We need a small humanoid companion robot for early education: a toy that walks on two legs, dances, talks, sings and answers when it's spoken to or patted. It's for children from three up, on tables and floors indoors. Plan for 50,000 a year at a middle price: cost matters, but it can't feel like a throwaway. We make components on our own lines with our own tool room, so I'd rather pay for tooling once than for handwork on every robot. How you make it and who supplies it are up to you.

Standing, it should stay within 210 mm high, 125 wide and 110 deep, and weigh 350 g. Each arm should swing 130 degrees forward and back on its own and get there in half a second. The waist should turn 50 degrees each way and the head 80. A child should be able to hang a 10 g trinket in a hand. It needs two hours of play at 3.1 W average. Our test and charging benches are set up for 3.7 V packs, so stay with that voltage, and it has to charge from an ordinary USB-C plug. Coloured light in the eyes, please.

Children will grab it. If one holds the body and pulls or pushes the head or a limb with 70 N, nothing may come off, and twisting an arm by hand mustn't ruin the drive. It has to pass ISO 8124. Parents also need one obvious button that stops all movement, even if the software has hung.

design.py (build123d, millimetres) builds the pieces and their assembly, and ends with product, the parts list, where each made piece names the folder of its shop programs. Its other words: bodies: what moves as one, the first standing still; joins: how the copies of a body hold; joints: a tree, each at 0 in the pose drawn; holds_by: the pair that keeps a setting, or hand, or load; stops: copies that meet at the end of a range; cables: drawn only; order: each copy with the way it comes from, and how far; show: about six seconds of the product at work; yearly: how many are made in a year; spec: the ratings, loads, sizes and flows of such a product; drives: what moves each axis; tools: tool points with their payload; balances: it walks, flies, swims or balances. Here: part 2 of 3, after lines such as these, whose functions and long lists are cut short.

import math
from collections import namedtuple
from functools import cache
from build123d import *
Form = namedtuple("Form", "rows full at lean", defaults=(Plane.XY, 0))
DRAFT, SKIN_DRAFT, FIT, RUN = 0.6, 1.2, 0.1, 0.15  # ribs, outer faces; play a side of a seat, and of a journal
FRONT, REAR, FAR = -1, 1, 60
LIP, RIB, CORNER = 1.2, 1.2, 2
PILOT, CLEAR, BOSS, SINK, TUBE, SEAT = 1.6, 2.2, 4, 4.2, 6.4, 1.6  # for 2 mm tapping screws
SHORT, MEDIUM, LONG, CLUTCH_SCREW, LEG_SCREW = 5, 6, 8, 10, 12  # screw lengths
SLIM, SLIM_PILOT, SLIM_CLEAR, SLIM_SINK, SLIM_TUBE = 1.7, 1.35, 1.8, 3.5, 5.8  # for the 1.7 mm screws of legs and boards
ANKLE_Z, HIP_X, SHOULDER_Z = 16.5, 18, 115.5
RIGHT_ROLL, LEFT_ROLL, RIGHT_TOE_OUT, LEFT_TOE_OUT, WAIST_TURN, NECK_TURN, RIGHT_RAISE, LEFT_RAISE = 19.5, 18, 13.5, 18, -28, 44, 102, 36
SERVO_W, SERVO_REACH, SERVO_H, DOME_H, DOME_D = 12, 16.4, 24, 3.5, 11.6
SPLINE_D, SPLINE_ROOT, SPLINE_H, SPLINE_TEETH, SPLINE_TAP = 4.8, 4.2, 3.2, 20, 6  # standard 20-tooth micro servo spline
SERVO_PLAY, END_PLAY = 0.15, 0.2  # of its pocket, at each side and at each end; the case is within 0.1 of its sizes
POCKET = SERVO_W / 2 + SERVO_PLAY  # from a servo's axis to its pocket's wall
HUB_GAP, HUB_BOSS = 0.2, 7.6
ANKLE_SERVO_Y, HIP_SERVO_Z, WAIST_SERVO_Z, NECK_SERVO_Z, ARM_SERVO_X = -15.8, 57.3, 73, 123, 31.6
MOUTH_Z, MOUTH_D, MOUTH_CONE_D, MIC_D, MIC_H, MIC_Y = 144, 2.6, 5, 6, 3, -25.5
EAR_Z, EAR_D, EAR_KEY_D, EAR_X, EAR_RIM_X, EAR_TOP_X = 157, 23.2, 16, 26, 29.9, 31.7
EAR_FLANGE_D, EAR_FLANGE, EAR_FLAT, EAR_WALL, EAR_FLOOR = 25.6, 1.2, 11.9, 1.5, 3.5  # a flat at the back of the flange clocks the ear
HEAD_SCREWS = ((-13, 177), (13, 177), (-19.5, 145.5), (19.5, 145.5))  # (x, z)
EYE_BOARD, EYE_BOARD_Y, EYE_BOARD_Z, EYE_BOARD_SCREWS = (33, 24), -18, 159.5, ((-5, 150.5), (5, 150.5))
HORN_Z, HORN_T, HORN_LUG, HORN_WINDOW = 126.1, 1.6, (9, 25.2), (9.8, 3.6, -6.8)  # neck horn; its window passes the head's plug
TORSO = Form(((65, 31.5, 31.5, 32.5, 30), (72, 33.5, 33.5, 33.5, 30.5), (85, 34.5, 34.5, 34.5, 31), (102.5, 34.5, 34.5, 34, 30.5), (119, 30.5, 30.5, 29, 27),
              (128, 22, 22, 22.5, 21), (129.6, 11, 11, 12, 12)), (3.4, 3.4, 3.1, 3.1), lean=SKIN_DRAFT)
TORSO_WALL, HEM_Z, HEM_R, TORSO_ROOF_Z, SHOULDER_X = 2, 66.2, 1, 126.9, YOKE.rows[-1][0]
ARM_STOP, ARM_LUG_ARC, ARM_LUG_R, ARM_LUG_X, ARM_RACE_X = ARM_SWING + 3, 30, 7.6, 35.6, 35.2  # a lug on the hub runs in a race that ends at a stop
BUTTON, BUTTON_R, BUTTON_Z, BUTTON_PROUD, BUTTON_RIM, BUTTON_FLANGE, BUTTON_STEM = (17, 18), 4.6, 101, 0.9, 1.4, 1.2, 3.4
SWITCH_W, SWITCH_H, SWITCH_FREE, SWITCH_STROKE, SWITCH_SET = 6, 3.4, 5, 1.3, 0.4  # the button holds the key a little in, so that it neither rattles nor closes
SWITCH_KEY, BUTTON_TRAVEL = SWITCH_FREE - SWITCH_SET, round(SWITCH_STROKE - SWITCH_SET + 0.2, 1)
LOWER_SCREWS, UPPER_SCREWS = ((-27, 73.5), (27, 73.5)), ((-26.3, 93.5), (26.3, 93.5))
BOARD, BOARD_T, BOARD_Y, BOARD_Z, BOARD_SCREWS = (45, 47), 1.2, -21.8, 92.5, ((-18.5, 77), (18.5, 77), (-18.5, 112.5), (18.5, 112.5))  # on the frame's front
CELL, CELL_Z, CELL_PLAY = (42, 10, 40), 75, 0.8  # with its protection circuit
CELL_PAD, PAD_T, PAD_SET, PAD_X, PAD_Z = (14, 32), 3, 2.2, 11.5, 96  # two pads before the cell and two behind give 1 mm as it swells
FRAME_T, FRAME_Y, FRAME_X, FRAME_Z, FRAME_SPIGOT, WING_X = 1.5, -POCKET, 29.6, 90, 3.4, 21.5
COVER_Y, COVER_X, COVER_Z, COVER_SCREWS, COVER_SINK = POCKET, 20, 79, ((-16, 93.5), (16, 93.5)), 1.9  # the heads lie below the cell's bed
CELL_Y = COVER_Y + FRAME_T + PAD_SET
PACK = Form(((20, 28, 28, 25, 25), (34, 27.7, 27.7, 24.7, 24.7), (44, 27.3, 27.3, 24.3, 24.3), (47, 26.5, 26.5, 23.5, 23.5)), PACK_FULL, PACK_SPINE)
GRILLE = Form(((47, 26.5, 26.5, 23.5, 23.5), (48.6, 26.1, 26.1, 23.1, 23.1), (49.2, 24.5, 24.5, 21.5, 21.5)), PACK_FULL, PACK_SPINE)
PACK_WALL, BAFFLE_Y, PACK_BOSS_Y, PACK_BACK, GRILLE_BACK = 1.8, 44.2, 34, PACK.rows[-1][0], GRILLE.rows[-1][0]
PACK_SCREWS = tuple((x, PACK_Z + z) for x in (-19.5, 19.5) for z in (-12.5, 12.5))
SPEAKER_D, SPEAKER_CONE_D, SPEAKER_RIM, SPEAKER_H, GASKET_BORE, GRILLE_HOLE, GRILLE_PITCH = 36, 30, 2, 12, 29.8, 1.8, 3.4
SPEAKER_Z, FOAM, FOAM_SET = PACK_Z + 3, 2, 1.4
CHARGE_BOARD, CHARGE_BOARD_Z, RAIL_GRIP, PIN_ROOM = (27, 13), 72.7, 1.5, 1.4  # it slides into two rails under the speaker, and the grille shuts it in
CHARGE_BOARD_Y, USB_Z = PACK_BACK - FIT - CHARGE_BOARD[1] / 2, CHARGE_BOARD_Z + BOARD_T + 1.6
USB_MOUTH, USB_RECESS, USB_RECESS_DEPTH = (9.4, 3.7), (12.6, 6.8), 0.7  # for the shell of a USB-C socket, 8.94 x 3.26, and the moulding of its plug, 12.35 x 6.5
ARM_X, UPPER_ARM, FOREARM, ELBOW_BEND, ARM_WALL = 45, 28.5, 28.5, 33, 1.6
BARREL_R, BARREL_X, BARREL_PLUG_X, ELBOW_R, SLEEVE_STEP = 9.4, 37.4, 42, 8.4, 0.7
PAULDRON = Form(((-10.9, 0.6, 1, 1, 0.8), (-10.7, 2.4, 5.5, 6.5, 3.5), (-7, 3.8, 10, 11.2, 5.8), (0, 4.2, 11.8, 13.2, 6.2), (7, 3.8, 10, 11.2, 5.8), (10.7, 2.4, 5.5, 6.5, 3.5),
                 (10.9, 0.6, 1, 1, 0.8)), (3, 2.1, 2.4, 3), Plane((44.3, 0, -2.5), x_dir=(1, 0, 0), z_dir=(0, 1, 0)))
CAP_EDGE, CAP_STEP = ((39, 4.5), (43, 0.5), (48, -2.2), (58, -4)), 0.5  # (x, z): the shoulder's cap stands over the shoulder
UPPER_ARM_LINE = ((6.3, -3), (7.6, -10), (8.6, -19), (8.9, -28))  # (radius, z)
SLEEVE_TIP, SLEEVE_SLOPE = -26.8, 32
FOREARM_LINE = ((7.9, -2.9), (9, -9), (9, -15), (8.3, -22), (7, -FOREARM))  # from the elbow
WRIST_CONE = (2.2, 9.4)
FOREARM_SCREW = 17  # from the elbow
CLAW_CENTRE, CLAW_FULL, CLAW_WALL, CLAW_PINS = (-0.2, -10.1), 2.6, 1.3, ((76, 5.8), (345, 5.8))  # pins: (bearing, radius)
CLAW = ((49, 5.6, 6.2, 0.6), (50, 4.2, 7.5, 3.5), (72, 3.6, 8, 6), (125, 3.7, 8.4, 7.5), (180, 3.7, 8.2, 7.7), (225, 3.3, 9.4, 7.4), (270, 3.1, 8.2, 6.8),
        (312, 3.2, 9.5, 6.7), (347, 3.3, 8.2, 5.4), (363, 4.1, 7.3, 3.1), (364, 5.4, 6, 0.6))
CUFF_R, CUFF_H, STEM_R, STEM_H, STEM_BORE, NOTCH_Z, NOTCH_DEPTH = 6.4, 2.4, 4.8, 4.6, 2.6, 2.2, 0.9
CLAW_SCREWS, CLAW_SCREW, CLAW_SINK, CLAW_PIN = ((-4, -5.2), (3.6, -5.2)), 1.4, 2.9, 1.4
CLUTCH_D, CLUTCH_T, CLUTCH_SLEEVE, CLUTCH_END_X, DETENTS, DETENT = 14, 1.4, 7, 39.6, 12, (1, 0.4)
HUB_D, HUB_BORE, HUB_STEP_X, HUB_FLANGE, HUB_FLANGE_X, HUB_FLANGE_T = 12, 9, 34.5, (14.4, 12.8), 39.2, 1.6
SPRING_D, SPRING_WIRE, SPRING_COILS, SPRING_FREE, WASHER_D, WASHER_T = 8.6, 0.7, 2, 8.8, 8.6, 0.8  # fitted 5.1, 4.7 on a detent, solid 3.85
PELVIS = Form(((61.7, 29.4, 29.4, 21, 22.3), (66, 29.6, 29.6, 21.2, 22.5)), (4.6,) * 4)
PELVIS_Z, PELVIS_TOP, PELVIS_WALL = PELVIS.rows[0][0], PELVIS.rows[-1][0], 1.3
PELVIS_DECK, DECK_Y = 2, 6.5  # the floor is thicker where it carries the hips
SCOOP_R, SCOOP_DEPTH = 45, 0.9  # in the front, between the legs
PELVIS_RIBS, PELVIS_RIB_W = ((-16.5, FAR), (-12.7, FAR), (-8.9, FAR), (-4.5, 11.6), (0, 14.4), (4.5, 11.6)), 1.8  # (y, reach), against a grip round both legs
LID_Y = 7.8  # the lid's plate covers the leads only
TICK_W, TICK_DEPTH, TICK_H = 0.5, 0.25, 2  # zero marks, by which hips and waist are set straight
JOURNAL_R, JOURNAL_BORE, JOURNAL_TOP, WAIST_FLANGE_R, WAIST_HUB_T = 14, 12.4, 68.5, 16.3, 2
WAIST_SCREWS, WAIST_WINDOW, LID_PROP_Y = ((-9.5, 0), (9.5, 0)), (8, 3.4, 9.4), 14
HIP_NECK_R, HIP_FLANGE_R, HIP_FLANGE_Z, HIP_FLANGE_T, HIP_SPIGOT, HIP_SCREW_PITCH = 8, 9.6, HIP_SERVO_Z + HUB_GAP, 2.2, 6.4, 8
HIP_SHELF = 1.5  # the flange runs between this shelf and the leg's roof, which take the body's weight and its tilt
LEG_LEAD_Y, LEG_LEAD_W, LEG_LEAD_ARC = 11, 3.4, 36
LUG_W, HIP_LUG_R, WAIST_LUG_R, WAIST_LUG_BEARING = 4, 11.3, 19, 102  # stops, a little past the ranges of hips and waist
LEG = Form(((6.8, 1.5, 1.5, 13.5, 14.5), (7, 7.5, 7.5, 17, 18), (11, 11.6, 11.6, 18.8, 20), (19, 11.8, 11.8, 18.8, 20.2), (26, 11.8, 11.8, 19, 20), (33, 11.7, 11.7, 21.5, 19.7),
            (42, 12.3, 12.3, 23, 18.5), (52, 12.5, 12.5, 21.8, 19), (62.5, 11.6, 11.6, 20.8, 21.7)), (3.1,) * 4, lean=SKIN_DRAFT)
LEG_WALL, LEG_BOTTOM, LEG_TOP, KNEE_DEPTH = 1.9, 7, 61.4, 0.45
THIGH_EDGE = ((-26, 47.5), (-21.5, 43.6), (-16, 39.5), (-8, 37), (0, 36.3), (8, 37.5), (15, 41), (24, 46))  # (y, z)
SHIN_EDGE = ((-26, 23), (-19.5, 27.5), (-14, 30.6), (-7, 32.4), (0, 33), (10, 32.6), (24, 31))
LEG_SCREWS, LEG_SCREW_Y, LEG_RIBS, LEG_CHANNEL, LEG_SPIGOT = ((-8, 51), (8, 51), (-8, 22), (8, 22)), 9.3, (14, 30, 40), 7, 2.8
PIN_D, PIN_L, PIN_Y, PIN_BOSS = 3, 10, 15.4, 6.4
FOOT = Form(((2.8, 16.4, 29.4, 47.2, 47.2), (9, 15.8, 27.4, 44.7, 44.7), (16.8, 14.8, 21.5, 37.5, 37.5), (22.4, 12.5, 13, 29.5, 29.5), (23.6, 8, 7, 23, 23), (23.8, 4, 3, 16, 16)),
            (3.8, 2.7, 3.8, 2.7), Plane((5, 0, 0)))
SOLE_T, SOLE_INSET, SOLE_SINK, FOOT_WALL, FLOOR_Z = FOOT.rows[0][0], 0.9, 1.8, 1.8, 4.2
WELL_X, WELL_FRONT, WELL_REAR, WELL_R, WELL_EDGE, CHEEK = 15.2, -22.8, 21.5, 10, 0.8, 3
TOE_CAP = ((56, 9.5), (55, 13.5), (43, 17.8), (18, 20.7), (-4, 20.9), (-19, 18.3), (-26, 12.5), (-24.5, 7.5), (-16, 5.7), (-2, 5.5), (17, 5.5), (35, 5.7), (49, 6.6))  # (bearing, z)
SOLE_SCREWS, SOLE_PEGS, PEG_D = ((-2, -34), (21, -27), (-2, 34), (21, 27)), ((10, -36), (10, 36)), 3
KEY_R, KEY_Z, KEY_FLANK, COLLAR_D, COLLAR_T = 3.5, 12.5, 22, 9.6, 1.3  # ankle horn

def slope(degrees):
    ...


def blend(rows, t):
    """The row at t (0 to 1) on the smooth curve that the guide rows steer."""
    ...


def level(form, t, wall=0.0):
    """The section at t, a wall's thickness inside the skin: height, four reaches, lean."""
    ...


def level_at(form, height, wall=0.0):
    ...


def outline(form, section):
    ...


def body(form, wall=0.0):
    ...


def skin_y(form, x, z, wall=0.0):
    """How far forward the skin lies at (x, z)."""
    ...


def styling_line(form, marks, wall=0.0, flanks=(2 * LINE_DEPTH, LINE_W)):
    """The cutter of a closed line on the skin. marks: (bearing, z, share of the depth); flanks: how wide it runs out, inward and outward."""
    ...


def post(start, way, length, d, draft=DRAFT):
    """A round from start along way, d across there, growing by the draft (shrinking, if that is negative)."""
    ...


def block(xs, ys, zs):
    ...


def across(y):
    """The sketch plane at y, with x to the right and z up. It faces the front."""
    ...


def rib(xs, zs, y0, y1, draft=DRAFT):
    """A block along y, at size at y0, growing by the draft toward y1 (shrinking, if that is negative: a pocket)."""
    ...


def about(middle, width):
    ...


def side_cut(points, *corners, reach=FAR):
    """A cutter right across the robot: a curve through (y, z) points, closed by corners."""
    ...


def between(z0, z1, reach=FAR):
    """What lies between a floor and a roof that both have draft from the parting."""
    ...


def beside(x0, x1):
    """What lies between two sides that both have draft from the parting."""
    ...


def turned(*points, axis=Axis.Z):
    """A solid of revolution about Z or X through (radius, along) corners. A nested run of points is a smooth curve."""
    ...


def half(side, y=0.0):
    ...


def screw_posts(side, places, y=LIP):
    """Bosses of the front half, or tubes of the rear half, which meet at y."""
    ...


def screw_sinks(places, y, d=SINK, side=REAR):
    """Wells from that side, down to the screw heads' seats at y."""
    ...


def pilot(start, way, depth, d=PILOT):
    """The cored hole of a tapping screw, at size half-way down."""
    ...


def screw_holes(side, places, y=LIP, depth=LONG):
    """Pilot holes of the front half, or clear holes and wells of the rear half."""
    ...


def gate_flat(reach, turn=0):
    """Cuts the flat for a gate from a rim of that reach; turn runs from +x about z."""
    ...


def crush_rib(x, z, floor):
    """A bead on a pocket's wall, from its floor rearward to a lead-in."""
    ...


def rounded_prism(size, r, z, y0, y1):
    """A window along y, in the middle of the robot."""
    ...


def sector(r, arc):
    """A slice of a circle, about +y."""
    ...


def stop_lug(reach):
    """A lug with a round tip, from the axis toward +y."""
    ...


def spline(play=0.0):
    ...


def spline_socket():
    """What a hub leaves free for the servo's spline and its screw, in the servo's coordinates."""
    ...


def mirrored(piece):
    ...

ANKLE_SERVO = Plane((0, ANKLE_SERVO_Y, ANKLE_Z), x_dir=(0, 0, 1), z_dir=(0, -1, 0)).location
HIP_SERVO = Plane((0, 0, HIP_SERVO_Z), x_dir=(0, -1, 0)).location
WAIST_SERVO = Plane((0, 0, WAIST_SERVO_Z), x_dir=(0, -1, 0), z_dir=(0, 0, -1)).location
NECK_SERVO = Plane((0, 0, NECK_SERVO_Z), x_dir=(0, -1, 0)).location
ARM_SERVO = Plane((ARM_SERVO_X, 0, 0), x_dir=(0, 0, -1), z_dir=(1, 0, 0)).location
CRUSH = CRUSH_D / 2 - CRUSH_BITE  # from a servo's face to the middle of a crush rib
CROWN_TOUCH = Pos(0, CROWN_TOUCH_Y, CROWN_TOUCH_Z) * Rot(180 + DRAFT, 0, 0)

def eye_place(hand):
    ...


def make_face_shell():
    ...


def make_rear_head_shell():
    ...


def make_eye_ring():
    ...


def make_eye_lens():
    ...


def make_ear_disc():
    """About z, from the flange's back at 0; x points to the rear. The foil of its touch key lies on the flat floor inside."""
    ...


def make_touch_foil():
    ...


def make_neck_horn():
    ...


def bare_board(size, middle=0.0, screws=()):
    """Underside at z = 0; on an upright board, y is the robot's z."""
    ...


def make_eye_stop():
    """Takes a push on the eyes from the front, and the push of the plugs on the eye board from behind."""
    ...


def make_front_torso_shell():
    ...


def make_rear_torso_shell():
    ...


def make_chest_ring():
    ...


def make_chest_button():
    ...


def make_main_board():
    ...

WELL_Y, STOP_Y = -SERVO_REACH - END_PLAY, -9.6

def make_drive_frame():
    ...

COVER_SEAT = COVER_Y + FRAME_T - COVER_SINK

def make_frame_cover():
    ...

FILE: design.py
def make_cell_pad():
    with BuildPart() as pad:
        with BuildSketch():
            RectangleRounded(*CELL_PAD, CORNER)
        extrude(amount=PAD_T)
    return pad.part


# ======================================================================== backpack
def charge_board_slot(grow=0.0):
    front = CHARGE_BOARD_Y - CHARGE_BOARD[1] / 2 - FIT
    return rib(about(0, CHARGE_BOARD[0] + 2 * (FIT + grow)), about(CHARGE_BOARD_Z + BOARD_T / 2, BOARD_T + 2 * (FIT + grow)), front - grow, PACK_BACK + 1)


def make_backpack():
    edge, rail_front = CHARGE_BOARD[0] / 2, CHARGE_BOARD_Y - CHARGE_BOARD[1] / 2 - FIT - SEAT
    with BuildPart() as room:
        add(body(PACK, PACK_WALL) & half(FRONT, BAFFLE_Y - SEAT))
        add([rib((hand * (edge - RAIL_GRIP), hand * (edge + SEAT)), (HEM_Z, CHARGE_BOARD_Z + BOARD_T + SEAT), rail_front, BAFFLE_Y) for hand in (-1, 1)], mode=Mode.SUBTRACT)
    with BuildPart() as pack:
        add(body(PACK))
        add(room.part, mode=Mode.SUBTRACT)
        add(body(TORSO, -0.1), mode=Mode.SUBTRACT)
        extrude(Face(outline(PACK, (BAFFLE_Y, *level(PACK, 1, PACK_WALL)[1:]))), LONG, dir=(0, REAR, 0), mode=Mode.SUBTRACT)
        add(post((0, BAFFLE_Y, SPEAKER_Z), (0, REAR, 0), SPEAKER_RIM, SPEAKER_D + 2 * (RUN + 1), 0) - screw_sinks(PACK_SCREWS, BAFFLE_Y, TUBE + 3))  # centres the speaker
        add(post((0, BAFFLE_Y, SPEAKER_Z), (0, REAR, 0), LONG, SPEAKER_D + 2 * RUN, 0), mode=Mode.SUBTRACT)
        with BuildSketch(across(PACK_BACK)):
            with Locations((0, SPEAKER_Z)):
                Circle(SPEAKER_D / 2 - 1.5)
            with Locations(*PACK_SCREWS):
                Circle(TUBE / 2 + 0.3)
            with Locations((0, CHARGE_BOARD_Z - PIN_ROOM)):  # way in for the charge board's sockets
                RectangleRounded(2 * (edge - RAIL_GRIP - 2 * RUN), SPEAKER_D / 2, 1, align=(Align.CENTER, Align.MIN))
        extrude(amount=PACK_BACK - BAFFLE_Y + SEAT, mode=Mode.SUBTRACT)
        add(charge_board_slot(), mode=Mode.SUBTRACT)
    return pack.part


def make_grille():
    reach = int(SPEAKER_CONE_D / GRILLE_PITCH)
    holes = [((i + j % 2 / 2) * GRILLE_PITCH, j * GRILLE_PITCH * math.sqrt(3) / 2) for i in range(-reach, reach) for j in range(-reach, reach)]
    with BuildPart() as grille:
        add(body(GRILLE))
        add([post((x, PACK_BOSS_Y, z), (0, REAR, 0), PACK_BACK - PACK_BOSS_Y + 0.5, TUBE) for x, z in PACK_SCREWS])
        add(post((0, BAFFLE_Y + SPEAKER_RIM + FOAM_SET, SPEAKER_Z), (0, FRONT, 0), FOAM, SPEAKER_D + 2 * RUN, 0), mode=Mode.SUBTRACT)  # seat of the gasket
        add(screw_holes(REAR, PACK_SCREWS, PACK_BOSS_Y), mode=Mode.SUBTRACT)
        with BuildSketch(across(GRILLE_BACK)):
            with Locations(*[(x, SPEAKER_Z + z) for x, z in holes if math.hypot(x, z) < (SPEAKER_CONE_D - GRILLE_HOLE) / 2]):
                Circle(GRILLE_HOLE / 2)
        extrude(amount=GRILLE_BACK - PACK_BACK, mode=Mode.SUBTRACT)
        add([rounded_prism(USB_MOUTH, 0.5, USB_Z, PACK_BACK, GRILLE_BACK), rounded_prism(USB_RECESS, CORNER, USB_Z, GRILLE_BACK - USB_RECESS_DEPTH, GRILLE_BACK + 1)], mode=Mode.SUBTRACT)
    return grille.part


def make_charge_board():
    return bare_board(CHARGE_BOARD)


def make_speaker_gasket():
    with BuildPart() as gasket:
        with BuildSketch():
            Circle(SPEAKER_D / 2)
            Circle(GASKET_BORE / 2, mode=Mode.SUBTRACT)
        extrude(amount=FOAM)
    return gasket.part


# ======================================================================== arms
ELBOW = Pos(ARM_X, 0, -UPPER_ARM) * Rot(-ELBOW_BEND, 0, 0)
WRIST = ELBOW * Pos(0, 0, -FOREARM)
FOREARM_SCREW_AT = (ELBOW * Pos(0, 0, -FOREARM_SCREW)).position
ARM_KEYWAY = 2 * (ARM_LUG_R * math.sin(math.radians(ARM_LUG_ARC / 2)) + FIT)  # for the hub's lug, so that the arm fits one way only
ARM_SCREWS = ((((ARM_X, 0),), 0), (((ARM_X, FOREARM_SCREW_AT.Z),), FOREARM_SCREW_AT.Y))  # (places, y of the parting there)


def arm_side(side, shift=0.0):
    """All before or behind the arm's parting, which bends with the elbow."""
    return side_cut((), (shift, FAR), (shift, -UPPER_ARM), (shift - FAR * slope(ELBOW_BEND), -UPPER_ARM - FAR), (side * 2 * FAR, -UPPER_ARM - FAR), (side * 2 * FAR, FAR))


def shoulder():
    with BuildPart() as under_cap:
        with BuildSketch(Plane.XZ) as profile:
            with BuildLine():
                Spline(*CAP_EDGE)
                Polyline(CAP_EDGE[-1], (CAP_EDGE[-1][0], -UPPER_ARM), (CAP_EDGE[0][0], -UPPER_ARM), CAP_EDGE[0])
            make_face()
        for side in (FRONT, REAR):
            extrude(profile.sketch, amount=FAR / 4, dir=(0, side, slope(DRAFT)))
    return body(PAULDRON) - (under_cap.part - body(PAULDRON, CAP_STEP))


@cache
def arm_body(wall=0.0, start=BARREL_X, end=FOREARM):
    r, ball = BARREL_R - wall, ELBOW_R - wall
    thinner = lambda line, by: tuple((radius - by, z) for radius, z in line)
    core, fore = thinner(UPPER_ARM_LINE[:-1] + ((ELBOW_R - 0.1, -UPPER_ARM),), SLEEVE_STEP + wall), thinner(FOREARM_LINE, wall)
    with BuildPart() as arm:
        add(turned((0, start - 1), (r, start - 1), ((r, ARM_X - 1), (r * 0.7, ARM_X - 1 + r * 0.6), (0, ARM_X - 1 + r * 0.85)), axis=Axis.X).rotate(Axis.X, 90))
        add(body(PAULDRON, wall) if wall else shoulder())
        add(beside(start, 2 * FAR), mode=Mode.INTERSECT)
        add(Pos(ARM_X, 0, 0) * Rot(0, 0, 90) * turned((0, core[0][1]), core, (0, -UPPER_ARM)))
        if not wall:
            sleeve = Pos(ARM_X, 0, 0) * Rot(0, 0, 90) * turned((0, UPPER_ARM_LINE[0][1]), UPPER_ARM_LINE, (0, UPPER_ARM_LINE[-1][1]))
            flare = FAR / 2 / slope(SLEEVE_SLOPE)
            add(sleeve & side_cut((), (0, SLEEVE_TIP), (flare, SLEEVE_TIP + FAR / 2), (-flare, SLEEVE_TIP + FAR / 2)))
        add(ELBOW * Rot(0, 0, 90) * turned(((0, ball), (ball, 0), fore[0]), fore, (0, -FOREARM)))
        if end < FOREARM:
            add(ELBOW * block((-FAR, FAR), (-FAR, FAR), (-end, -FAR)), mode=Mode.SUBTRACT)
    return arm.part


def wrist_notches(play=0.0):
    """V-notches across the front and back of the claw's stem; the wrist has ridges in them."""
    root = STEM_R - NOTCH_DEPTH + play
    return [side_cut((), (side * root, NOTCH_Z), (side * (root + 2), NOTCH_Z + 2), (side * (root + 2), NOTCH_Z - 2)) for side in (FRONT, REAR)]


def wrist_bore():
    """The seat of the claw's stem. It opens into the forearm by a cone."""
    r = STEM_R + FIT
    return turned((0, -FAR / 2), (r, -FAR / 2), (r, STEM_H - 1), (r + WRIST_CONE[0], WRIST_CONE[1]), (0, WRIST_CONE[1])).rotate(Axis.Z, 90)


@cache
def arm_half(side):
    with BuildPart() as room:
        add(arm_body(ARM_WALL, BARREL_PLUG_X, FOREARM - WRIST_CONE[1] + 0.3))
        add(WRIST * (wrist_bore() - wrist_notches(FIT)))
        for places, y in ARM_SCREWS:
            add([boss.rotate(Axis((x, 0, z), (0, 1, 0)), 180) for boss, (x, z) in zip(screw_posts(side, places, y + LIP), places)], mode=Mode.SUBTRACT)
        add(post((SHOULDER_X, 0, 0), (1, 0, 0), LONG, HUB_D + 2 * FIT, 0) & beside(0, BARREL_PLUG_X + 0.2))
        with BuildSketch(Plane.YZ.offset(SHOULDER_X), mode=Mode.PRIVATE) as flange:
            RectangleRounded(HUB_FLANGE[0] + 2 * FIT, HUB_FLANGE[1] + 2 * FIT, 4)
        add(extrude(flange.sketch, LONG, mode=Mode.PRIVATE) & beside(HUB_FLANGE_X - FIT, HUB_FLANGE_X + HUB_FLANGE_T + FIT))
        add(rib((SHOULDER_X, HUB_FLANGE_X + HUB_FLANGE_T + FIT / 2), about(0, ARM_KEYWAY), -ARM_LUG_R - RUN, -HUB_BORE / 2))
    with BuildPart() as shell:
        add(arm_body())
        add(room.part, mode=Mode.SUBTRACT)
        add(arm_side(side), mode=Mode.INTERSECT)
        for places, y in ARM_SCREWS:  # each boss stands in a socket of its tube
            meet = arm_seat(y) - SEAT
            spigot = [post((x, meet, z), (0, FRONT, 0), SHORT, BOSS + (2 * FIT if side == REAR else 0)) for x, z in places]
            add(spigot, mode=Mode.ADD if side == FRONT else Mode.SUBTRACT)
            add(screw_holes(side, places, meet, LONG - 0.8), mode=Mode.SUBTRACT)
    return shell.part


def arm_seat(y):
    """Where the head of an arm's screw bears."""
    return y + (TUBE / 2 * slope(ELBOW_BEND) if y else 0) + LIP / 2 + SEAT


def make_left_arm_front():
    return arm_half(FRONT)


def make_left_arm_rear():
    return arm_half(REAR)


def make_right_arm_front():
    return mirrored(arm_half(FRONT))


def make_right_arm_rear():
    return mirrored(arm_half(REAR))


def claw_way(bearing):
    return Vector(-math.cos(math.radians(bearing)), 0, -math.sin(math.radians(bearing)))


def claw_body(wall=0.0, start=0.0, end=1.0):
    sections = []
    for k in range(33):
        bearing, inner, outer, width = blend(CLAW, start + (end - start) * k / 32)
        out = claw_way(bearing)
        at = Plane(Vector(CLAW_CENTRE[0], 0, CLAW_CENTRE[1]) + out * (inner + outer) / 2, x_dir=out, z_dir=out.cross(Vector(0, 1, 0)))
        thick = (outer - inner) / 2 - wall
        sections.append(outline(Form((), (CLAW_FULL,) * 4, at), (0, thick, thick, width - wall, width - wall, slope(SKIN_DRAFT) * thick / 2)))
    return Solid.make_loft(sections)


def claw_bore(grow=0.0):
    return post((0, 0, -CUFF_H - 1.5 - grow), (0, 0, 1), FAR, 2 * (STEM_BORE + grow), 0)


@cache
def claw_half(side):
    with BuildPart() as claw:
        add(claw_body())
        add(turned((0, STEM_H), (STEM_R - 0.4, STEM_H), (STEM_R, STEM_H - 0.4), (STEM_R, -0.1), (CUFF_R, -0.1), (CUFF_R, 0.6 - CUFF_H), (CUFF_R - 0.7, -CUFF_H), (CUFF_R - 2.2, -CUFF_H - 2.2),
                   (0, -CUFF_H - 2.2)).rotate(Axis.Z, 90))
        add(half(side), mode=Mode.INTERSECT)
        add([*wrist_notches(), claw_bore(), claw_body(CLAW_WALL, 0.2, 0.45)], mode=Mode.SUBTRACT)
        pins = [Vector(CLAW_CENTRE[0], 0, CLAW_CENTRE[1]) + claw_way(bearing) * radius for bearing, radius in CLAW_PINS]
        if side == FRONT:
            add([post(at, (0, REAR, 0), CLAW_PIN, CLAW_PIN, 0) for at in pins])
            add([post((x, 0, z), (0, FRONT, 0), SHORT - 0.7, 0.8 * CLAW_SCREW, 0) for x, z in CLAW_SCREWS], mode=Mode.SUBTRACT)
        else:
            add([post(at, (0, REAR, 0), CLAW_PIN + 0.3, CLAW_PIN + 2 * FIT, 0) for at in pins], mode=Mode.SUBTRACT)
            add([post((x, 0, z), (0, REAR, 0), SHORT, CLAW_SCREW + 0.1, 0) for x, z in CLAW_SCREWS] + screw_sinks(CLAW_SCREWS, SEAT, CLAW_SINK), mode=Mode.SUBTRACT)
    return claw.part


def make_left_claw_front():
    return claw_half(FRONT)


def make_left_claw_rear():
    return claw_half(REAR)


def make_right_claw_front():
    return mirrored(claw_half(FRONT))


def make_right_claw_rear():
    return mirrored(claw_half(REAR))


# The shoulder's slip clutch, in the servo's coordinates: a spring presses the hub's grooves onto the disc's ridges.
# At each start the servo runs to both of its ends, 2 degrees past the hub's stops, and so clicks a slipped arm back to its zero.
CLUTCH_FACE, CLUTCH_END = HUB_GAP + CLUTCH_T, CLUTCH_END_X - ARM_SERVO_X


def detents():
    with BuildPart() as ridge:
        with BuildSketch(Plane.YZ.offset(CLUTCH_SLEEVE / 2 - 0.5)):
            Polygon((-DETENT[0] / 2, CLUTCH_FACE), (DETENT[0] / 2, CLUTCH_FACE), (0, CLUTCH_FACE + DETENT[1]), align=None)
        extrude(amount=(HUB_D - CLUTCH_SLEEVE) / 2 + 0.5)
    return [ridge.part.rotate(Axis.Z, 360 * k / DETENTS) for k in range(DETENTS)]


def make_clutch_disc():
    with BuildPart() as disc:
        add(turned((0, HUB_GAP), (CLUTCH_D / 2, HUB_GAP), (CLUTCH_D / 2, CLUTCH_FACE), (CLUTCH_SLEEVE / 2, CLUTCH_FACE), (CLUTCH_SLEEVE / 2 - 0.06, CLUTCH_END - 0.4),
                   (CLUTCH_SLEEVE / 2 - 0.4, CLUTCH_END), (0, CLUTCH_END)))
        add(detents())
        add(spline_socket(), mode=Mode.SUBTRACT)
    return disc.part


def make_shoulder_hub():
    flange = HUB_FLANGE_X - ARM_SERVO_X
    with BuildPart() as hub:
        add(post((0, 0, flange), (0, 0, -1), flange - CLUTCH_FACE, HUB_D, -DRAFT))
        with BuildSketch(Plane.XY.offset(flange)):
            RectangleRounded(HUB_FLANGE[1], HUB_FLANGE[0], 4)
        extrude(amount=HUB_FLANGE_T)
        extrude(Plane.XY.offset(ARM_LUG_X - ARM_SERVO_X) * sector(ARM_LUG_R, ARM_LUG_ARC).rotate(Axis.Z, 180), HUB_FLANGE_X + HUB_FLANGE_T - ARM_LUG_X, dir=(0, 0, 1))
        add([post((0, 0, 0), (0, 0, 1), LONG, CLUTCH_SLEEVE + 2 * RUN, 0), post((0, 0, HUB_STEP_X - ARM_SERVO_X), (0, 0, 1), LONG, HUB_BORE)], mode=Mode.SUBTRACT)
        add(detents(), mode=Mode.SUBTRACT)
        add(gate_flat(HUB_FLANGE[0] / 2, 90), mode=Mode.SUBTRACT)
    return hub.part


def make_clutch_washer():
    with BuildPart() as washer:
        with BuildSketch():
            Circle(WASHER_D / 2)
            Circle(CLEAR / 2, mode=Mode.SUBTRACT)
        extrude(amount=WASHER_T)
    return washer.part


def make_clutch_spring():
    with BuildPart() as spring:
        with BuildSketch():
            Circle(SPRING_D / 2)
            Circle(SPRING_D / 2 - SPRING_WIRE, mode=Mode.SUBTRACT)
        extrude(amount=CLUTCH_END_X - HUB_STEP_X)
    return spring.part


# ======================================================================== pelvis
PELVIS_FLOOR, LID_Z = PELVIS_Z + PELVIS_WALL, PELVIS_TOP - PELVIS_WALL
HIP_SCREWS = tuple((x, y) for x in about(0, HIP_SCREW_PITCH) for y in about(0, HIP_SCREW_PITCH))


def pelvis_face(z, inset):
    return Face(outline(PELVIS, (z, *level(PELVIS, 1, inset)[1:])))


def tick(form, x, z0, z1, sunk=0.0):
    """An engraved mark on the front."""
    return block(about(x, TICK_W), (-FAR, skin_y(form, x, (z0 + z1) / 2) + sunk + TICK_DEPTH), (z0, z1))

def make_pelvis():
    with BuildPart() as pelvis:
        add(body(PELVIS))
        extrude(pelvis_face(PELVIS_FLOOR, PELVIS_WALL + 1), LONG, dir=(0, 0, 1), mode=Mode.SUBTRACT)
        add(Solid.extrude(pelvis_face(LID_Z, PELVIS_WALL), (0, 0, LONG)) & half(REAR, LID_Y - FIT), mode=Mode.SUBTRACT)  # rebate for the lid
        add(Solid.extrude(pelvis_face(PELVIS_FLOOR, PELVIS_WALL), (0, 0, PELVIS_DECK - PELVIS_WALL)) & half(FRONT, DECK_Y))
        inside = Solid.extrude(pelvis_face(PELVIS_FLOOR, PELVIS_WALL), (0, 0, PELVIS_TOP - PELVIS_FLOOR))
        for y, reach in PELVIS_RIBS:  # the middle ones end at the hips' screws
            add(block((-reach, reach), about(y, PELVIS_RIB_W), (PELVIS_Z, PELVIS_TOP + 1)) & inside)
        add([post((x, y, JOURNAL_TOP), (0, 0, -1), JOURNAL_TOP - PELVIS_FLOOR, BOSS) for x, y in WAIST_SCREWS])
        add([pilot((x, y, JOURNAL_TOP), (0, 0, -1), JOURNAL_TOP - PELVIS_FLOOR) for x, y in WAIST_SCREWS], mode=Mode.SUBTRACT)
        add(block(about(0, BOSS), about(LID_PROP_Y, RIB), (PELVIS_FLOOR, LID_Z)))
        with BuildSketch(Plane.XY.offset(PELVIS_Z)):
            with Locations((-HIP_X, 0), (HIP_X, 0)):
                Circle(HIP_SPIGOT / 2 + FIT)
                with Locations(*HIP_SCREWS):
                    Circle(CLEAR / 2)
                arc = Edge.make_circle(LEG_LEAD_Y, start_angle=90 - LEG_LEAD_ARC, end_angle=90 + LEG_LEAD_ARC)
                SlotArc(arc, LEG_LEAD_W + 1)  # the leg's leads swing in it
        extrude(amount=PELVIS_DECK, mode=Mode.SUBTRACT)
        add(post((0, skin_y(PELVIS, 0, PELVIS_Z + 1) + SCOOP_DEPTH - SCOOP_R, PELVIS_Z - 1), (0, 0, 1), LONG, 2 * SCOOP_R, -SKIN_DRAFT), mode=Mode.SUBTRACT)
        add([tick(PELVIS, x, PELVIS_Z - FIT, PELVIS_TOP + FIT, 0 if x else SCOOP_DEPTH) for x in (-HIP_X, 0, HIP_X)], mode=Mode.SUBTRACT)
    return pelvis.part


def make_pelvis_lid():
    """The waist's journal, which stands on the pelvis's ribs, and a plate over the leads."""
    with BuildPart() as lid:
        extrude(pelvis_face(LID_Z, PELVIS_WALL + FIT), PELVIS_WALL, dir=(0, 0, 1))
        add(turned((0, LID_Z), (JOURNAL_R, LID_Z), (JOURNAL_R, JOURNAL_TOP - 0.3), (JOURNAL_R - 0.3, JOURNAL_TOP), (0, JOURNAL_TOP)))
        add(post((0, 0, JOURNAL_TOP), (0, 0, -1), LONG, 2 * JOURNAL_BORE), mode=Mode.SUBTRACT)
        add(block((-FAR, FAR), (-FAR, LID_Y), (PELVIS_Z, PELVIS_TOP)), mode=Mode.SUBTRACT)
        add(gate_flat(lid.part.bounding_box().max.Y, 90), mode=Mode.SUBTRACT)
    return lid.part


def make_waist_hub():
    with BuildPart() as hub:
        with BuildSketch(Plane.XY.offset(JOURNAL_TOP)):
            Circle(WAIST_FLANGE_R)
            add([stop_lug(WAIST_LUG_R).rotate(Axis.Z, hand * WAIST_LUG_BEARING) for hand in (-1, 1)])
            with Locations(*WAIST_SCREWS):
                Circle(CLEAR / 2, mode=Mode.SUBTRACT)
            with Locations((0, WAIST_WINDOW[2])):
                RectangleRounded(*WAIST_WINDOW[:2], 1, mode=Mode.SUBTRACT)
        extrude(amount=WAIST_HUB_T)
        with BuildSketch(Plane.XY.offset(JOURNAL_TOP)):  # pilot in the journal's bore, open for the bosses and the leads
            Circle(JOURNAL_BORE - 2 * FIT)
            Circle(JOURNAL_BORE - 2 * FIT - RIB, mode=Mode.SUBTRACT)
            Rectangle(FAR, BOSS + 2, mode=Mode.SUBTRACT)
            Rectangle(WAIST_WINDOW[0] + 2, FAR, mode=Mode.SUBTRACT)
        extrude(amount=-LIP)
        add(post((0, 0, WAIST_SERVO_Z - HUB_GAP), (0, 0, -1), SPLINE_H, HUB_BOSS))
        add(WAIST_SERVO * spline_socket(), mode=Mode.SUBTRACT)
    return hub.part


HIP_HUB_SEAT = HIP_SERVO_Z + SPLINE_H + 1.1


def make_hip_hub():
    top = HIP_FLANGE_Z + HIP_FLANGE_T
    with BuildPart() as hub:
        add(turned((0, HIP_FLANGE_Z), (HIP_FLANGE_R, HIP_FLANGE_Z), (HIP_FLANGE_R, top), (HIP_NECK_R, top), (HIP_NECK_R, PELVIS_Z),
                   (HIP_SPIGOT / 2, PELVIS_Z), (HIP_SPIGOT / 2, PELVIS_FLOOR - 0.4), (HIP_SPIGOT / 2 - 0.3, PELVIS_FLOOR - 0.1), (SINK / 2, PELVIS_FLOOR - 0.1), (SINK / 2, HIP_HUB_SEAT), (0, HIP_HUB_SEAT)))
        extrude(Plane.XY.offset(HIP_FLANGE_Z + 2 * RUN) * stop_lug(HIP_LUG_R).rotate(Axis.Z, 180), HIP_FLANGE_T - 4 * RUN, dir=(0, 0, 1))  # meets the leg's side walls
        add(HIP_SERVO * spline_socket(), mode=Mode.SUBTRACT)
        add([post((x, y, PELVIS_Z), (0, 0, -1), SHORT, PILOT, 0) for x, y in HIP_SCREWS], mode=Mode.SUBTRACT)
        with BuildSketch(Plane.XY.offset(PELVIS_Z)):  # cored to an even wall
            with PolarLocations((HIP_NECK_R + HIP_SPIGOT / 2) / 2, 4):
                SlotOverall(BOSS, CLEAR, rotation=90)
        extrude(amount=top - PELVIS_Z, mode=Mode.SUBTRACT)
    return hub.part


# ======================================================================== legs
@cache
def leg_body(wall=0.0):
    with BuildPart() as leg:
        add(body(LEG, wall))
        add(between(LEG_BOTTOM + wall, max(LEG_TOP - wall, HIP_FLANGE_Z + HIP_FLANGE_T + FIT / 2)), mode=Mode.INTERSECT)
        if not wall:  # the knee lies a little deeper than thigh and shin
            with BuildPart(mode=Mode.PRIVATE) as knee:
                with BuildSketch(Plane.YZ):
                    with BuildLine():
                        Spline(*THIGH_EDGE)
                        Spline(*SHIN_EDGE)
                        Line(THIGH_EDGE[0], SHIN_EDGE[0])
                        Line(THIGH_EDGE[-1], SHIN_EDGE[-1])
                    make_face()
                extrude(amount=FAR, both=True)
            add(knee.part - body(LEG, KNEE_DEPTH), mode=Mode.SUBTRACT)
    return leg.part


def hip_bore(grow=0.0):
    """The hip's journal, and the notch behind it for the leads."""
    z = HIP_FLANGE_Z + HIP_FLANGE_T - 0.4
    return [post((0, 0, z), (0, 0, 1), FAR, 2 * (HIP_NECK_R + RUN + grow), 0), rib(about(0, LEG_LEAD_W + 2 * grow), (z, FAR + z), LEG_LEAD_Y + LEG_LEAD_W / 2 + grow, 0)]


def leg_half(side):
    start, hip_case = LIP - side * 2 * LIP, (HIP_SERVO_Z - SERVO_H, HIP_SERVO_Z - DOME_H)
    depths = (ANKLE_SERVO_Y + DOME_H, -SERVO_REACH) if side == FRONT else (ANKLE_SERVO_Y + SERVO_H, SERVO_W / 2)
    with BuildPart() as ribs:
        add([rib((-FAR, FAR), about(z, RIB), start, side * FAR) for z in LEG_RIBS])
        for x, z in LEG_SCREWS:
            add(rib((x - math.copysign(BOSS, x), math.copysign(FAR, x)), about(z, 2 * SLIM - 0.2), start, side * FAR) if side == FRONT else post((x, start, z), (0, REAR, 0), FAR, SLIM_TUBE))
        add(rib(about(0, RIB), (0, ANKLE_Z - POCKET), start, side * FAR))  # under the ankle servo
        add(rib((-FAR, FAR), (HIP_FLANGE_Z - HIP_SHELF, HIP_FLANGE_Z - FIT / 2), start, side * FAR))  # under the hip's flange
        if side == FRONT:
            add(rib(about(0, RIB), (LEG_RIBS[1], hip_case[0]), start, -FAR))  # under the hip servo
        for zs, depth in zip(((ANKLE_Z - POCKET, hip_case[0]), (hip_case[0] - END_PLAY, hip_case[1])), depths):
            add(rib(about(0, 2 * POCKET), zs, depth + side * END_PLAY, start - side), mode=Mode.SUBTRACT)
        add(rib(about(0, 2 * POCKET), (hip_case[1], LEG_TOP), STOP_Y if side == FRONT else POCKET, start - side), mode=Mode.SUBTRACT)  # way for the hip servo's dome
        if side == FRONT:
            add(rib(about(0, DOME_D + 0.2), (ANKLE_Z - POCKET + 1, ANKLE_Z - STOP_Y), -FAR / 3, start), mode=Mode.SUBTRACT)  # way for the gear dome
        else:
            add(rib(about(0, LEG_CHANNEL), (ANKLE_Z - POCKET + 0.5, LEG_TOP), FAR / 2, start), mode=Mode.SUBTRACT)  # way for the leads
            add(post((0, PIN_Y - 1.3, ANKLE_Z), (0, REAR, 0), FAR, PIN_BOSS))
    with BuildPart() as shell:
        add(leg_body())
        if side == REAR:
            add(post((0, WELL_REAR - RUN, ANKLE_Z), (0, FRONT, 0), 2.5, PIN_BOSS))  # thrust face
        add(hip_bore(), mode=Mode.SUBTRACT)
        add(leg_body(LEG_WALL) - ribs.part, mode=Mode.SUBTRACT)
        add(post((0, 0, HIP_SERVO_Z), (0, 0, 1), LONG, 2 * (HIP_FLANGE_R + RUN), 0) & between(HIP_FLANGE_Z - RUN, HIP_FLANGE_Z + HIP_FLANGE_T + RUN), mode=Mode.SUBTRACT)  # thrust faces
        add(half(side, LIP), mode=Mode.INTERSECT)
        if side == FRONT:
            # The hip servo hangs from its hub and is gripped at one height only, so that it follows the hub's tilt
            grips = (*[(z, depths[0]) for z in LEG_RIBS[:2]], (LEG_SCREWS[0][1], depths[1]))
            add([crush_rib(hand * (SERVO_W / 2 + CRUSH), z, depth - END_PLAY) for hand in (-1, 1) for z, depth in grips])
            add([post((0, ANKLE_SERVO_Y, ANKLE_Z), (0, FRONT, 0), FAR, HUB_BOSS + 2 * RUN, 0), post((0, ANKLE_SERVO_Y - FIT, ANKLE_Z), (0, REAR, 0), 1, DOME_D + 2 * FIT, 0)], mode=Mode.SUBTRACT)
            add(tick(LEG, 0, LEG_TOP - TICK_H, LEG_TOP), mode=Mode.SUBTRACT)
            add([post((x, LIP, z), (0, REAR, 0), 1, LEG_SPIGOT, 0) for x, z in LEG_SCREWS])
            add([pilot((x, LIP + 1, z), (0, FRONT, 0), LONG, SLIM_PILOT) for x, z in LEG_SCREWS], mode=Mode.SUBTRACT)
        else:
            add([post((0, PIN_Y, ANKLE_Z), (0, REAR, 0), FAR, PIN_D, 0), *screw_sinks(LEG_SCREWS, LEG_SCREW_Y, SLIM_SINK)], mode=Mode.SUBTRACT)
            add([post((x, y, z), (0, FRONT, 0), LEG_SCREW, d) for x, z in LEG_SCREWS for y, d in ((LEG_SCREW_Y + 0.5, SLIM_CLEAR), (2 * LIP, LEG_SPIGOT + 2 * FIT))], mode=Mode.SUBTRACT)
    return shell.part


def make_leg_front():
    return leg_half(FRONT)


def make_leg_rear():
    return leg_half(REAR)


def wedge(r, z):
    """A key or its slot, seen from the front: round on the ankle's axis, and spreading downward to z."""
    touch = Vector(r, 0).rotate(Axis.Z, KEY_FLANK)
    foot = touch.X + (ANKLE_Z + touch.Y - z) * slope(KEY_FLANK)
    with BuildSketch() as shape:
        with BuildLine():
            ThreePointArc((touch.X, ANKLE_Z + touch.Y), (0, ANKLE_Z + r), (-touch.X, ANKLE_Z + touch.Y))
            Polyline((-touch.X, ANKLE_Z + touch.Y), (-foot, z), (foot, z), (touch.X, ANKLE_Z + touch.Y))
        make_face()
    return shape.sketch


ANKLE_HORN_SEAT = ANKLE_SERVO_Y - SPLINE_H - SEAT


def make_ankle_horn():
    collar = WELL_FRONT + RUN
    with BuildPart() as horn:
        add(post((0, collar, ANKLE_Z), (0, REAR, 0), ANKLE_SERVO_Y - HUB_GAP - collar, HUB_BOSS + 0.1, -DRAFT))
        add(post((0, collar, ANKLE_Z), (0, REAR, 0), COLLAR_T, COLLAR_D, 0))
        extrude(across(collar) * wedge(KEY_R, KEY_Z), CHEEK, dir=(0, FRONT, 0))
        add([ANKLE_SERVO * spline_socket(), post((0, ANKLE_HORN_SEAT, ANKLE_Z), (0, FRONT, 0), LONG, SINK)], mode=Mode.SUBTRACT)
    return horn.part


# ======================================================================== feet
def ankle_well(grow=(0.0, 0.0), draft=DRAFT):
    """The opening for the leg, open to the inner side. grow: outward, and fore and aft."""
    def plan(z):
        more = (z - FLOOR_Z) * slope(draft)
        with BuildSketch(Plane.XY.offset(z)) as shape:
            with Locations((WELL_X + grow[0] + more - FAR / 2, (WELL_FRONT + WELL_REAR) / 2)):
                RectangleRounded(FAR, WELL_REAR - WELL_FRONT + 2 * (grow[1] + more), WELL_R + grow[0] + more)
        return shape.sketch.face().outer_wire()
    return Solid.make_loft([plan(0), plan(FAR / 2)], ruled=True)


def ankle_slots(grow=0.0):
    """Slots from below. The horn's key wedges in one without play, and the idler pin runs in the other."""
    with BuildPart() as slots:
        extrude(across(WELL_FRONT + 1) * wedge(KEY_R + grow, SOLE_T - 1), CHEEK + 1.4 + grow, dir=(0, FRONT, 0))
        extrude(across(WELL_REAR - 1) * wedge(PIN_D / 2 + RUN + grow, SOLE_T - 1), PIN_Y + PIN_L + 1.3 - WELL_REAR + grow, dir=(0, REAR, 0))
    return slots.part & body(FOOT, FOOT_WALL - 0.3 - grow)


@cache
def foot_upper():
    with BuildPart() as room:
        add(body(FOOT, FOOT_WALL))
        add(ankle_well((FOOT_WALL, CHEEK - 0.2)) & block((-FAR, FAR), (-FAR, FAR), (FLOOR_Z, FAR)), mode=Mode.SUBTRACT)
        add([post((x, y, FLOOR_Z), (0, 0, 1), FAR / 2, BOSS) for x, y in SOLE_SCREWS], mode=Mode.SUBTRACT)
    with BuildPart() as foot:
        add(body(FOOT))
        add(ankle_well(), mode=Mode.SUBTRACT)
        fillet([edge for edge in foot.edges(Select.NEW) if edge.center().Z > FLOOR_Z], WELL_EDGE)
        cap = styling_line(FOOT, [(bearing, z, 1) for bearing, z in TOE_CAP])
        add([cap, cap.mirror(Plane.XZ)], mode=Mode.SUBTRACT)  # toe cap and heel cap
        add([room.part, ankle_slots()], mode=Mode.SUBTRACT)
        add([pilot((x, y, FLOOR_Z), (0, 0, 1), LONG) for x, y in SOLE_SCREWS], mode=Mode.SUBTRACT)
    return foot.part


def lug(r, y0, y1):
    with BuildPart() as blade:
        with BuildSketch(Plane.XY.offset(FLOOR_Z)):
            with Locations((0, (y0 + y1) / 2)):
                Rectangle(FAR, abs(y1 - y0))
        extrude(amount=ANKLE_Z, taper=DRAFT)
        extrude(across(0) * wedge(r, FLOOR_Z), FAR, both=True, mode=Mode.INTERSECT)
    return blade.part


@cache
def ankle_bracket():
    """The foot's floor. Its two lugs close the slots of the upper under the horn and the pin."""
    with BuildPart() as bracket:
        extrude(Face(outline(FOOT, (SOLE_T, *level_at(FOOT, FLOOR_Z, FOOT_WALL + RUN)[1:]))), FLOOR_Z - SOLE_T, dir=(0, 0, 1))
        add(body(FOOT) & ankle_well((-RUN, -RUN)) & block((-FAR, 0), (-FAR, FAR), (0, FLOOR_Z)))
        add(lug(KEY_R - 0.4, WELL_FRONT - 0.3, WELL_FRONT - 0.3 - SEAT))
        add(block((-FAR, FAR), (-FAR, 0), (KEY_Z, FAR)), mode=Mode.SUBTRACT)
        add(lug(PIN_D / 2, WELL_REAR + 0.3, WELL_REAR + CHEEK - 0.6))
        add([block((-FAR, FAR), (0, FAR), (ANKLE_Z - 1, FAR)), post((0, 0, ANKLE_Z), (0, REAR, 0), FAR, PIN_D + 2 * RUN, 0)], mode=Mode.SUBTRACT)
        with BuildSketch(Plane.XY.offset(SOLE_T)):
            with Locations(*SOLE_SCREWS):
                Circle(CLEAR / 2)
            with Locations(*SOLE_PEGS):
                Circle(PEG_D / 2 + RUN)
        extrude(amount=FLOOR_Z - SOLE_T, mode=Mode.SUBTRACT)
        add(gate_flat(bracket.part.bounding_box().max.Y, 90), mode=Mode.SUBTRACT)
    return bracket.part


@cache
def sole():
    edge = lambda z, inset: outline(FOOT, (z, *[reach - inset for reach in FOOT.rows[0][1:]], 0))
    with BuildPart() as plate:
        add(Solid.make_loft([edge(0, SOLE_INSET), edge(0.9, 0.4), edge(SOLE_T, 0.1)]))
        add([post((x, y, SOLE_T), (0, 0, 1), FLOOR_Z - SOLE_T, PEG_D, 0) for x, y in SOLE_PEGS])
        with Locations(Plane.XY.rotated((180, 0, 0))):
            with Locations(*[(x, -y) for x, y in SOLE_SCREWS]):
                CounterBoreHole(CLEAR / 2, SINK / 2, SOLE_SINK)
    return plate.part


def make_left_foot():
    return foot_upper()


def make_right_foot():
    return mirrored(foot_upper())


def make_left_ankle_bracket():
    return ankle_bracket()


def make_right_ankle_bracket():
    return mirrored(ankle_bracket())


def make_left_sole():
    return sole()


def make_right_sole():
    return mirrored(sole())


# ======================================================================== bought parts
def make_servo_case():
    with BuildPart() as case:
        with BuildSketch(Plane.XY.offset(-SERVO_H)):
            with Locations(((SERVO_REACH - SERVO_W / 2) / 2, 0)):
                RectangleRounded(SERVO_REACH + SERVO_W / 2, SERVO_W, 1)
        extrude(amount=SERVO_H - DOME_H)
        with BuildSketch(Plane.XY.offset(-DOME_H)):
            Circle(DOME_D / 2)
            with Locations((DOME_D / 2 + 0.5, 0)):
                Circle(DOME_D / 4 - 0.2)
        extrude(amount=DOME_H)
        Hole((SPLINE_D + FIT) / 2, SHORT + 1.1)
    return case.part


def make_servo_output():
    with BuildPart() as output:
        add(post((0, 0, 0), (0, 0, -1), SHORT + 1, SPLINE_D, 0))
        extrude(spline(), SPLINE_H, dir=(0, 0, 1))
        add(post((0, 0, SPLINE_H), (0, 0, -1), SPLINE_TAP + 0.5, 2, 0), mode=Mode.SUBTRACT)
    return output.part


def make_cell():
    with BuildPart() as cell:
        Box(*CELL, align=(Align.CENTER, Align.MIN, Align.MIN))
        fillet(cell.edges(), 1)
    return cell.part


def make_speaker():
    """The rim's back lies at z = 0, the magnet below."""
    r, cone = SPEAKER_D / 2, SPEAKER_CONE_D / 2
    with BuildPart() as speaker:
        add(turned((0, 0.5), (4, -0.5), (cone - 0.5, SPEAKER_RIM - 0.8), (cone - 0.5, SPEAKER_RIM), (r, SPEAKER_RIM), (r, 0), (r - 2, 0), (10, -5), (10, SPEAKER_RIM - SPEAKER_H), (0, SPEAKER_RIM - SPEAKER_H)))
    return speaker.part


def make_microphone():
    with BuildPart() as microphone:
        Cylinder(MIC_D / 2, MIC_H, align=(Align.CENTER, Align.CENTER, Align.MIN))
        chamfer(microphone.edges().filter_by(GeomType.CIRCLE), 0.3)
    return microphone.part


def make_switch():
    with BuildPart() as switch:
        Box(SWITCH_W, SWITCH_W, SWITCH_H, align=(Align.CENTER, Align.CENTER, Align.MIN))
        add(post((0, 0, SWITCH_H / 3), (0, 0, 1), SWITCH_H, BUTTON_STEM + FIT, 0), mode=Mode.SUBTRACT)
    return switch.part


def make_switch_key():
    """Of silicone; it stands on the case's floor and is its own spring."""
    with BuildPart() as key:
        add(post((0, 0, SWITCH_KEY), (0, 0, -1), SWITCH_KEY - SWITCH_H / 3, BUTTON_STEM, 0))
    return key.part


def make_screw(d, length, tapping=True):
    """Pan head with a cross recess; it bears on z = 0."""
    head, height, point = (1.9 * d, 0.83 * d, 0.8 * d) if tapping else (2 * d, 0.8 * d, 0.12 * d)
    with BuildPart() as screw:
        add(turned((0, -length), (d / 10 if tapping else d / 2 - point, -length), (d / 2, point - length), (d / 2, 0), (head / 2, 0), (head / 2, 0.55 * height), (0.33 * head, height), (0, height)))
        with BuildSketch(Plane.XY.offset(height)):
            Rectangle(d, d / 4)
            Rectangle(d / 4, d)
        extrude(amount=-height / 2, mode=Mode.SUBTRACT)
    return screw.part


def make_idler_pin():
    # Three ridges on the half in the leg stand to 3.2 and bite in; they aren't drawn
    with BuildPart() as pin:
        Cylinder(PIN_D / 2, PIN_L, align=(Align.CENTER, Align.CENTER, Align.MIN))
        chamfer(pin.edges().filter_by(GeomType.CIRCLE), 0.3)
    return pin.part


def rolled(angle):
    return Pos(0, 0, ANKLE_Z) * Rot(0, angle, 0) * Pos(0, 0, -ANKLE_Z)


RIGHT_FOOT = Pos(-HIP_X, 0, 0)
RIGHT_LEG = RIGHT_FOOT * rolled(-RIGHT_ROLL)
HIPS = RIGHT_LEG * Rot(0, 0, RIGHT_TOE_OUT) * Pos(HIP_X, 0, 0)
RIGHT_HIP, LEFT_HIP = HIPS * Pos(-HIP_X, 0, 0), HIPS * Pos(HIP_X, 0, 0)
LEFT_LEG = LEFT_HIP * Rot(0, 0, LEFT_TOE_OUT)
LEFT_FOOT = LEFT_LEG * rolled(-LEFT_ROLL)
CHEST = HIPS * Rot(0, 0, WAIST_TURN)
SKULL = CHEST * Rot(0, 0, NECK_TURN)
SHOULDERS = CHEST * Pos(0, 0, SHOULDER_Z)
RIGHT_ARM, LEFT_ARM = SHOULDERS * Rot(-RIGHT_RAISE, 0, 0), SHOULDERS * Rot(-LEFT_RAISE, 0, 0)
RIGHT_CLAW, LEFT_CLAW = RIGHT_ARM * Pos(-2 * ARM_X, 0, 0) * WRIST, LEFT_ARM * WRIST
# Pairs: the right one is copy 1, the left one copy 2
FEET, LEGS, HIP_HUBS, ARMS, CLAWS, HANDS = (RIGHT_FOOT, LEFT_FOOT), (RIGHT_LEG, LEFT_LEG), (RIGHT_HIP, LEFT_HIP), (RIGHT_ARM, LEFT_ARM), (RIGHT_CLAW, LEFT_CLAW), (-1, 1)
ARM_SERVOS = (Rot(0, 0, 180) * ARM_SERVO, ARM_SERVO)
CLUTCHES = (RIGHT_ARM * Rot(0, 180, 0) * ARM_SERVO, LEFT_ARM * ARM_SERVO)  # both lugs point to the arm's front
UP, DOWN, FORE, AFT = (0, 0, 1), (0, 0, -1), (0, FRONT, 0), (0, REAR, 0)
MAIN_BOARD_AT = Plane((0, BOARD_Y + BOARD_T, BOARD_Z), x_dir=(1, 0, 0), z_dir=FORE).location
EYE_BOARD_AT = Plane((0, EYE_BOARD_Y + BOARD_T, EYE_BOARD_Z), x_dir=(1, 0, 0), z_dir=FORE).location


def facing(x, y, z, way):
    return Plane((x, y, z), x_dir=(0, 1, 0) if way[0] else (1, 0, 0), z_dir=way).location


TOUCH_KEYS = (*[facing(hand * (EAR_X + EAR_FLOOR), 0, EAR_Z, (-hand, 0, 0)) for hand in HANDS], CROWN_TOUCH)


if __name__ == "__main__":
    case, output, leg_front, leg_rear, pin = make_servo_case(), make_servo_output(), make_leg_front(), make_leg_rear(), make_idler_pin()
    ankle_horn, hip_hub, disc, shoulder_hub, spring, washer = make_ankle_horn(), make_hip_hub(), make_clutch_disc(), make_shoulder_hub(), make_clutch_spring(), make_clutch_washer()
    eye_ring, eye_lens, ear, foil, cell_pad = make_eye_ring(), make_eye_lens(), make_ear_disc(), make_touch_foil(), make_cell_pad()
    long, leg_screw, claw_screw = make_screw(2, LONG), make_screw(SLIM, LEG_SCREW), make_screw(CLAW_SCREW, SHORT)
    medium, board_screw, horn_screw, clutch_screw = make_screw(2, MEDIUM), make_screw(SLIM, SHORT), make_screw(2, MEDIUM, False), make_screw(2, CLUTCH_SCREW, False)
    eye_screw = make_screw(SLIM, LONG)
    assembly = Compound(children=[
        RIGHT_FOOT * make_right_sole(),  # Right sole-1
        RIGHT_FOOT * make_right_ankle_bracket(),  # Right ankle bracket-1
        RIGHT_FOOT * make_right_foot(),  # Right foot-1
        LEFT_FOOT * make_left_sole(),  # Left sole-1
        LEFT_FOOT * make_left_ankle_bracket(),  # Left ankle bracket-1
        LEFT_FOOT * make_left_foot(),  # Left foot-1
        *[foot * facing(hand * x, y, SOLE_SINK, DOWN) * long for foot, hand in zip(FEET, HANDS) for x, y in SOLE_SCREWS],  # Sole screw
        *[foot * ankle_horn for foot in FEET],  # Ankle horn
        *[foot * facing(0, ANKLE_HORN_SEAT, ANKLE_Z, FORE) * horn_screw for foot in FEET],  # Ankle horn screw
        *[foot * ANKLE_SERVO * output for foot in FEET],  # Ankle servo output
        *[leg * ANKLE_SERVO * case for leg in LEGS],  # Ankle servo
        *[leg * leg_front for leg in LEGS],  # Leg front
        *[leg * leg_rear for leg in LEGS],  # Leg rear
        *[leg * facing(x, LEG_SCREW_Y, z, AFT) * leg_screw for leg in LEGS for x, z in LEG_SCREWS],  # Leg screw
        *[leg * facing(0, PIN_Y, ANKLE_Z, AFT) * pin for leg in LEGS],  # Idler pin
        *[leg * HIP_SERVO * case for leg in LEGS],  # Hip servo
        *[hip * HIP_SERVO * output for hip in HIP_HUBS],  # Hip servo output
        *[hip * hip_hub for hip in HIP_HUBS],  # Hip hub
        *[hip * Pos(0, 0, HIP_HUB_SEAT) * horn_screw for hip in HIP_HUBS],  # Hip hub screw
        HIPS * make_pelvis(),  # Pelvis-1
        *[hip * Pos(x, y, PELVIS_Z + PELVIS_DECK) * medium for hip in HIP_HUBS for x, y in HIP_SCREWS],  # Pelvis screw
        HIPS * make_pelvis_lid(),  # Pelvis lid-1
        HIPS * make_waist_hub(),  # Waist hub-1
        *[HIPS * Pos(x, y, JOURNAL_TOP + WAIST_HUB_T) * medium for x, y in WAIST_SCREWS],  # Waist screw
        HIPS * facing(0, 0, JOURNAL_TOP, DOWN) * horn_screw,  # Waist hub screw-1
        HIPS * WAIST_SERVO * output,  # Waist servo output-1
        CHEST * WAIST_SERVO * case,  # Waist servo-1
        CHEST * NECK_SERVO * case,  # Neck servo-1
        *[SHOULDERS * servo * case for servo in ARM_SERVOS],  # Shoulder servo
        CHEST * make_drive_frame(),  # Drive frame-1
        CHEST * make_frame_cover(),  # Frame cover-1
        *[CHEST * facing(x, COVER_SEAT, z, AFT) * long for x, z in COVER_SCREWS],  # Cover screw
        CHEST * make_front_torso_shell(),  # Front torso shell-1
        CHEST * make_rear_torso_shell(),  # Rear torso shell-1
        *[CHEST * facing(x, y + SEAT, z, AFT) * long for places, y in ((LOWER_SCREWS, LIP), (UPPER_SCREWS, FRAME_Y)) for x, z in places],  # Torso screw
        CHEST * make_chest_ring(),  # Chest ring-1
        CHEST * make_chest_button(),  # Chest button-1
        CHEST * MAIN_BOARD_AT * make_main_board(),  # Main board-1
        *[CHEST * facing(x, BOARD_Y, z, FORE) * board_screw for x, z in BOARD_SCREWS],  # Main board screw
        CHEST * facing(0, BOARD_Y, BUTTON_Z, FORE) * make_switch(),  # Chest switch-1
        CHEST * facing(0, BOARD_Y, BUTTON_Z, FORE) * make_switch_key(),  # Chest switch key-1
        CHEST * Pos(0, CELL_Y, CELL_Z) * make_cell(),  # Cell-1
        *[CHEST * facing(hand * PAD_X, y, PAD_Z, side) * cell_pad for y, side in ((CELL_Y, FORE), (CELL_Y + CELL[1], AFT)) for hand in HANDS],  # Cell pad
        CHEST * make_backpack(),  # Backpack-1
        CHEST * Pos(0, CHARGE_BOARD_Y, CHARGE_BOARD_Z) * make_charge_board(),  # Charge board-1
        CHEST * facing(0, BAFFLE_Y, SPEAKER_Z, AFT) * make_speaker(),  # Speaker-1
        CHEST * facing(0, BAFFLE_Y + SPEAKER_RIM, SPEAKER_Z, AFT) * make_speaker_gasket(),  # Speaker gasket-1
        CHEST * make_grille(),  # Grille-1
        *[CHEST * facing(x, PACK_BOSS_Y + SEAT, z, AFT) * long for x, z in PACK_SCREWS],  # Backpack screw
        SKULL * NECK_SERVO * output,  # Neck servo output-1
        SKULL * make_neck_horn(),  # Neck horn-1
        SKULL * Pos(0, 0, HORN_Z + HORN_T) * horn_screw,  # Neck horn screw-1
        SKULL * make_face_shell(),  # Face shell-1
        SKULL * make_rear_head_shell(),  # Rear head shell-1
        *[SKULL * facing(x, LIP + SEAT, z, AFT) * long for x, z in HEAD_SCREWS],  # Head screw
        *[SKULL * eye_place(hand) * eye_ring for hand in HANDS],  # Eye ring
        *[SKULL * eye_place(hand) * eye_lens for hand in HANDS],  # Eye lens
        *[SKULL * facing(hand * EAR_X, 0, EAR_Z, (hand, 0, 0)) * ear for hand in HANDS],  # Ear disc
        *[SKULL * key * foil for key in TOUCH_KEYS],  # Touch foil

        SKULL * make_eye_stop(),  # Eye stop-1
